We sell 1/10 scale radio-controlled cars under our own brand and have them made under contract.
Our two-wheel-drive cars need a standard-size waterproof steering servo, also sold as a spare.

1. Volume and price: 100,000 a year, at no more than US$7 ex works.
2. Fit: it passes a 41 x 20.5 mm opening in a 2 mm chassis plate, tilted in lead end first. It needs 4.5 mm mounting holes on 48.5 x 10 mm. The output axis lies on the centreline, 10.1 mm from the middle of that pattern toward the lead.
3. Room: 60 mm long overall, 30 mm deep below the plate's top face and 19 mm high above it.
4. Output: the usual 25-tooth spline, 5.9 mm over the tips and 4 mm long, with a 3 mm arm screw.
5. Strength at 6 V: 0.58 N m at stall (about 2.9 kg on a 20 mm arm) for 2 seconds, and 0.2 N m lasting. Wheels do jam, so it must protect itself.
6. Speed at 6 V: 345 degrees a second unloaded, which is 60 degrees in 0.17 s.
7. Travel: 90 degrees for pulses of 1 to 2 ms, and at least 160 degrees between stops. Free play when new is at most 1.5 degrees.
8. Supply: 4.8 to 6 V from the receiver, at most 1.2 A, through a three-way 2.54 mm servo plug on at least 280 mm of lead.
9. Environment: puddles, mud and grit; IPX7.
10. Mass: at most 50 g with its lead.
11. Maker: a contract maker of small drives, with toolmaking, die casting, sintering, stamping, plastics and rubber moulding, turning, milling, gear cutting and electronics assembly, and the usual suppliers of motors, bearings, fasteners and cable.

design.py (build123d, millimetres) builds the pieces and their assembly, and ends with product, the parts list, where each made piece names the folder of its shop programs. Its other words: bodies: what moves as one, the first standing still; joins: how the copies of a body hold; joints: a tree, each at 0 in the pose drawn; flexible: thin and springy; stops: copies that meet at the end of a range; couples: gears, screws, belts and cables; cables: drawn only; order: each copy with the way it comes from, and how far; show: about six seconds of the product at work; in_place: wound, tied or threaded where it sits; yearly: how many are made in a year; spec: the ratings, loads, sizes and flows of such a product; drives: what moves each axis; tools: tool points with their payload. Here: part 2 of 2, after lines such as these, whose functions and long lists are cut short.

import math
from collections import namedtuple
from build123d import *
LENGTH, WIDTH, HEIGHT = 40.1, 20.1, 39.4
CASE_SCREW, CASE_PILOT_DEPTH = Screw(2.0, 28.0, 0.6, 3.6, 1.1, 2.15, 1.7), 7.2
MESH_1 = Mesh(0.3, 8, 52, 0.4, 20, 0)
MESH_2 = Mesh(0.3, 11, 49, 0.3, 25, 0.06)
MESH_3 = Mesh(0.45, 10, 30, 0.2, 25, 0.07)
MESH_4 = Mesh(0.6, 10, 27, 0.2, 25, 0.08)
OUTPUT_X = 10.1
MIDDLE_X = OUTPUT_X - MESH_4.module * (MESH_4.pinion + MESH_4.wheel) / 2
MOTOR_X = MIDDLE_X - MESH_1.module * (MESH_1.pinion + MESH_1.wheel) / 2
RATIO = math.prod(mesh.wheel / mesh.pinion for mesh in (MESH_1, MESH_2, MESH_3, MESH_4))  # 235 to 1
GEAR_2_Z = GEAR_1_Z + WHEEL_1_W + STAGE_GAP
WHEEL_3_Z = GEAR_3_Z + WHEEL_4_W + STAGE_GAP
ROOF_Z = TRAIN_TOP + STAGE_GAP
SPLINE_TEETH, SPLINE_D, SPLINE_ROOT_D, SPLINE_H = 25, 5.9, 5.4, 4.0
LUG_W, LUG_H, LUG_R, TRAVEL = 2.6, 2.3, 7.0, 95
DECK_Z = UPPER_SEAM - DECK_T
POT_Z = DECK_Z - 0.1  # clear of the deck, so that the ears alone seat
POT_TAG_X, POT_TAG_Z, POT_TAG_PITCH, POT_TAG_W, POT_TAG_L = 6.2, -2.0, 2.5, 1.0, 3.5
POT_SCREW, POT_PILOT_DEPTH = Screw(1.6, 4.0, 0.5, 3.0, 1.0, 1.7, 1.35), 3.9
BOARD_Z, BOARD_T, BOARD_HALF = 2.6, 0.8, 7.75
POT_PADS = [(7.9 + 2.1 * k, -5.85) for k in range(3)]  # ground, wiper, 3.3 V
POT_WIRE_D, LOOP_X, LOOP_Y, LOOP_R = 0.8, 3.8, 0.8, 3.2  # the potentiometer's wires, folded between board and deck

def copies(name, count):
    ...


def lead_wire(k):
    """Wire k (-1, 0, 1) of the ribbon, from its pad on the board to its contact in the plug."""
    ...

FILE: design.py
def pot_wire(k, colour):
    """About 40 long and soldered at both ends on the bench, so that the board can lie beside the case while the potentiometer is screwed in.
    It folds away toward the motor, back, and round to its pad."""
    (pad_x, pad_y), tag_x, tag_y, turn_y = POT_PADS[k], OUTPUT_X + POT_TAG_X, (k - 1) * POT_TAG_PITCH, LOOP_Y + k * POT_TAG_PITCH
    tag_z = POT_Z + POT_TAG_Z - POT_TAG_L
    out_z, back_z = tag_z - LOOP_R, tag_z - 3 * LOOP_R
    through = [
        ((tag_x, tag_y, tag_z), (0, 0, -1)),
        ((tag_x - LOOP_R, tag_y, out_z), (-1, 0, 0)),
        ((LOOP_X, turn_y, out_z), (-1, 0, 0)),
        ((LOOP_X - LOOP_R, turn_y, out_z - LOOP_R), (0, 0, -1)),
        ((LOOP_X, turn_y, back_z), (1, 0, 0)),
        ((pad_x - LOOP_R, turn_y, back_z), (1, 0, 0)),
        ((pad_x, turn_y - LOOP_R, back_z), (0, -1, 0)),
        ((pad_x, pad_y + LOOP_R, back_z), (0, -1, 0)),
        ((pad_x, pad_y, back_z - LOOP_R), (0, 0, -1)),
        ((pad_x, pad_y, BOARD_Z + BOARD_T), (0, 0, -1)),
    ]
    return {"d": POT_WIRE_D, "finish": f"{colour} plastic", "through": [["case", list(p), list(d)] for p, d in through]}


def moulded(folder, material, finish):
    return {"folder": folder, "material": material, "finish": finish}


def screw_thread(size):
    return [{"male": True, "d": size.d, "pitch": -size.pitch, "from": [0, 0, 0], "to": [0, 0, -size.length]}]


def hinge(name, x, z):
    return {"name": name, "type": "hinge", "on": "case", "moves": name, "at": [x, 0, z], "axis": [0, 0, 1]}


def mesh_couple(follows, drive, mesh, between):
    return {"follows": follows, "drive": drive, "ratio": -mesh.wheel / mesh.pinion, "between": between}


MOTOR = "brushed DC motor 17.1 x 18, 6 V, 14850 rpm, 3.5 mNm and 1.05 A stalled, knurled shaft"
POT = "servo potentiometer 5 kohm, 11 mm square, 220 deg, flatted shaft, two mounting ears"
PLUG = "servo plug, three-way 2.54 mm, 3 A, housing with crimp contacts"
MOTOR_RPM, STALL_NM = 14850, 0.58
ABOVE, BELOW = [0, 0, 1], [0, 0, -1]

product = {
    "name": "Standard waterproof steering servo",
    "yearly": 100000,
    "pieces": {
        "Top cover": moulded("top_cover", "PA6-GF30", "#2b2b2f plastic"),
        "Middle case": moulded("middle_case", "PA6-GF30", "#2b2b2f plastic"),
        "Bottom cover": moulded("bottom_cover", "PA6-GF30", "#2b2b2f plastic"),
        "Gear 1": moulded("gear_1", "PA6-GF30", "white plastic"),
        "Gear 2": moulded("gear_2", "PA6-GF30", "white plastic"),
        "Gear 3": moulded("gear_3", "PA6-GF30", "white plastic"),
        "Output gear": moulded("output_gear", "PA6-GF30", "white plastic"),
        "Output bushing": moulded("output_bushing", "acetal (POM)", "white plastic"),
        "Grommet": moulded("grommet", "rubber NBR", "black rubber"),
        "Case gasket": moulded("case_gasket", "silicone", "red rubber"),
        "Label": {"folder": "label", "material": "PET", "finish": "black plastic"},
        "Motor pinion": {"folder": "motor_pinion", "material": "brass C360", "finish": "brass"},
        "Control board": {"folder": "control_board", "material": "FR4", "finish": "green plastic"},
        "Motor can": {"bought": MOTOR, "material": "steel", "finish": "zinc steel", "grams": 10.5},
        "Motor rotor": {"bought": MOTOR, "material": "steel", "finish": "steel", "grams": 4.5},
        "Pot case": {"bought": POT, "material": "PBT-GF30", "finish": "black plastic", "grams": 1.0},
        "Pot shaft": {"bought": POT, "material": "PBT-GF30", "finish": "black plastic", "grams": 0.3},
        "Middle pin": {"bought": "hardened and ground needle roller DIN 5402 1.5 x 13.8", "material": "bearing steel 100Cr6", "finish": "steel", "grams": 0.19},
        "Nose pin": {"bought": "hardened and ground needle roller DIN 5402 1.5 x 9.8", "material": "bearing steel 100Cr6", "finish": "steel", "grams": 0.14},
        "Case screw": {"bought": "thread-forming screw for plastics 2 x 28, low pan head, cross recess", "material": "stainless steel 304", "finish": "blackened steel",
                       "grams": 0.75, "threads": screw_thread(CASE_SCREW)},
        "Pot screw": {"bought": "thread-forming screw for plastics 1.6 x 4, low pan head, cross recess", "material": "steel", "finish": "zinc steel",
                      "grams": 0.09, "threads": screw_thread(POT_SCREW)},
        "Shaft seal": {"bought": "O-ring 5.8 x 1 NBR", "material": "rubber NBR", "finish": "black rubber", "grams": 0.02},
        "Plug housing": {"bought": PLUG, "material": "PBT-GF30", "finish": "black plastic", "grams": 0.25},
        "Plug contact": {"bought": PLUG, "material": "phosphor bronze", "finish": "brass", "grams": 0.08},
        "Wire tie": {"bought": "plastic-coated wire twist tie 1.4 x 60", "material": "PVC", "finish": "black plastic", "grams": 0.2, "flexible": True},
    },
    "bodies": {
        "case": ["Middle case-1"],
        "output": ["Output gear-1", "Pot shaft-1"],
        "gear 3": ["Gear 3-1"],
        "gear 2": ["Gear 2-1"],
        "gear 1": ["Gear 1-1"],
        "rotor": ["Motor rotor-1", "Motor pinion-1"],
    },
    # The pins and the bushing are pressed in to take up their play; each also lies between two shoulders.
    "joins": [
        *[[pin, seat, "press"] for pin in ("Middle pin-1", "Nose pin-1") for seat in ("Middle case-1", "Top cover-1")],
        ["Output bushing-1", "Top cover-1", "press"],
        ["Motor pinion-1", "Motor rotor-1", "press"],
        ["Motor can-1", "Middle case-1", "glue"],
        ["Control board-1", "Motor can-1", "solder"],
        ["Label-1", "Top cover-1", "glue"],
    ],
    "joints": [
        {**hinge("output", OUTPUT_X, ROOF_Z), "range": [-TRAVEL, TRAVEL]},
        hinge("gear 3", MIDDLE_X, WHEEL_3_Z),
        hinge("gear 2", MOTOR_X, WHEEL_3_Z),
        hinge("gear 1", MIDDLE_X, GEAR_2_Z),
        hinge("rotor", MOTOR_X, DECK_Z),
    ],
    "stops": [{"joint": "output", "at": hand * TRAVEL, "between": ["Output gear-1", "Top cover-1"]} for hand in (-1, 1)],
    "couples": [
        mesh_couple("gear 3", "output", MESH_4, ["Gear 3-1", "Output gear-1"]),
        mesh_couple("gear 2", "gear 3", MESH_3, ["Gear 2-1", "Gear 3-1"]),
        mesh_couple("gear 1", "gear 2", MESH_2, ["Gear 1-1", "Gear 2-1"]),
        mesh_couple("rotor", "gear 1", MESH_1, ["Motor pinion-1", "Gear 1-1"]),
    ],
    # Behind the bridge the motor stalls at 1.03 A and 3.45 mNm: x 235 x 0.72 gives 0.58 Nm, for seconds only; 35 per cent of that lasts.
    # The speed is before the drag of gears and seal; when that takes 9 per cent, 60 degrees take 0.17 s.
    "drives": [{"joint": "output", "by": ["Motor can-1", "Motor rotor-1"], "rated": 0.2, "peak": STALL_NM, "speed": round(6 * MOTOR_RPM / RATIO), "brake": False}],
    "tools": [{"on": "Output gear-1", "at": [OUTPUT_X, 0, HEIGHT + SPLINE_H], "payload_kg": 2.9}],
    # Supply: 4.8 to 6 V from the receiver, 1.05 A at stall, by the 3 A plug and the 26 AWG lead (ground, supply, signal) to J1.
    # Logic: 3.3 V, 10 mA, from regulator U2, for controller U1 and the potentiometer.
    # Motor: a bridge of four 4 A transistors on the supply. Each leg follows one output of U1, with dead time from its gate resistors:
    #   forward, reverse or brake, and no state shorts the supply. The motor's two tags are soldered into the board at M1.
    # Potentiometer: three wires (ground, wiper, 3.3 V) to RV1, the wiper filtered into an analogue input of U1.
    # Motor temperature: thermistor R4 under the motor's end cap, into another analogue input of U1.
    # Command: pulses of 1 to 2 ms through R1 to U1, which is programmed at TP1 before the board is wired. Its firmware closes the loop,
    #   keeps the output off its stops, brakes the motor almost to rest before reversing it,
    #   falls back to 35 per cent of the drive after 2 s of stall, and stops while R4 is over 70 C.
    # There is no holding brake or stop button: without supply the drive is free.
    "cables": [*[lead_wire(k) for k in (-1, 0, 1)], *[pot_wire(k, colour) for k, colour in enumerate(("green", "yellow", "red"))]],
    "order": [
        # The drive unit is soldered up on the bench: motor, potentiometer wires, and the lead with its grommet.
        {"group": "drive unit", "steps": [
            {"put": ["Motor can-1", "Motor rotor-1"]},
            {"put": ["Motor pinion-1"], "from": ABOVE, "travel": 4},
            {"put": ["Control board-1"], "from": BELOW, "travel": 5}]},
        {"put": ["Middle case-1"]},
        {"put": ["Pot case-1", "Pot shaft-1"], "from": BELOW, "travel": 32},
        {"put": copies("Pot screw", 2), "from": BELOW, "travel": 22},
        {"put": ["@drive unit", "Grommet-1"], "from": BELOW, "travel": 26},
        {"put": ["Gear 1-1"], "path": [[0.58, 0, 0], [0, 0, 11]]},
        {"put": ["Middle pin-1", "Nose pin-1"], "from": ABOVE, "travel": 8},
        {"put": ["Gear 2-1"], "from": ABOVE, "travel": 13},
        {"put": ["Output gear-1"], "from": ABOVE, "travel": 13},
        {"put": ["Gear 3-1"], "from": ABOVE, "travel": 17},
        {"put": ["Case gasket-2"], "from": ABOVE, "travel": 21},
        {"group": "top", "steps": [
            {"put": ["Top cover-1"]},
            {"put": ["Shaft seal-1"], "from": BELOW, "travel": 16},
            {"put": ["Output bushing-1"], "from": BELOW, "travel": 15}]},
        {"put": ["@top"], "from": ABOVE, "travel": 21},
        {"group": "bottom", "steps": [{"put": ["Bottom cover-1"]}, {"put": ["Case gasket-1"], "from": ABOVE, "travel": 3}]},
        {"put": ["@bottom"], "from": BELOW, "travel": 6},
        {"put": copies("Case screw", 4), "from": BELOW, "travel": 31},
        {"put": ["Label-1"], "from": ABOVE, "travel": 7},
        {"put": ["Plug housing-1", *copies("Plug contact", 3)], "from": [0, -1, 0], "travel": 15},
        {"put": ["Wire tie-1"], "in_place": "wound"},
    ],
    "show": [
        {"move": {"output": 45}, "seconds": 0.8},
        {"move": {"output": -45}, "seconds": 1.2},
        {"move": {"output": 90}, "seconds": 1.4},
        {"move": {"output": -90}, "seconds": 1.6},
        {"move": {"output": 0}, "seconds": 1.0},
    ],
    "spec": {
        "grams": 43.5,
        "volts": 6,
        "watts": 6.2,
        "loads": [{"joint": "output", "newton_metres": STALL_NM}],
    },
}
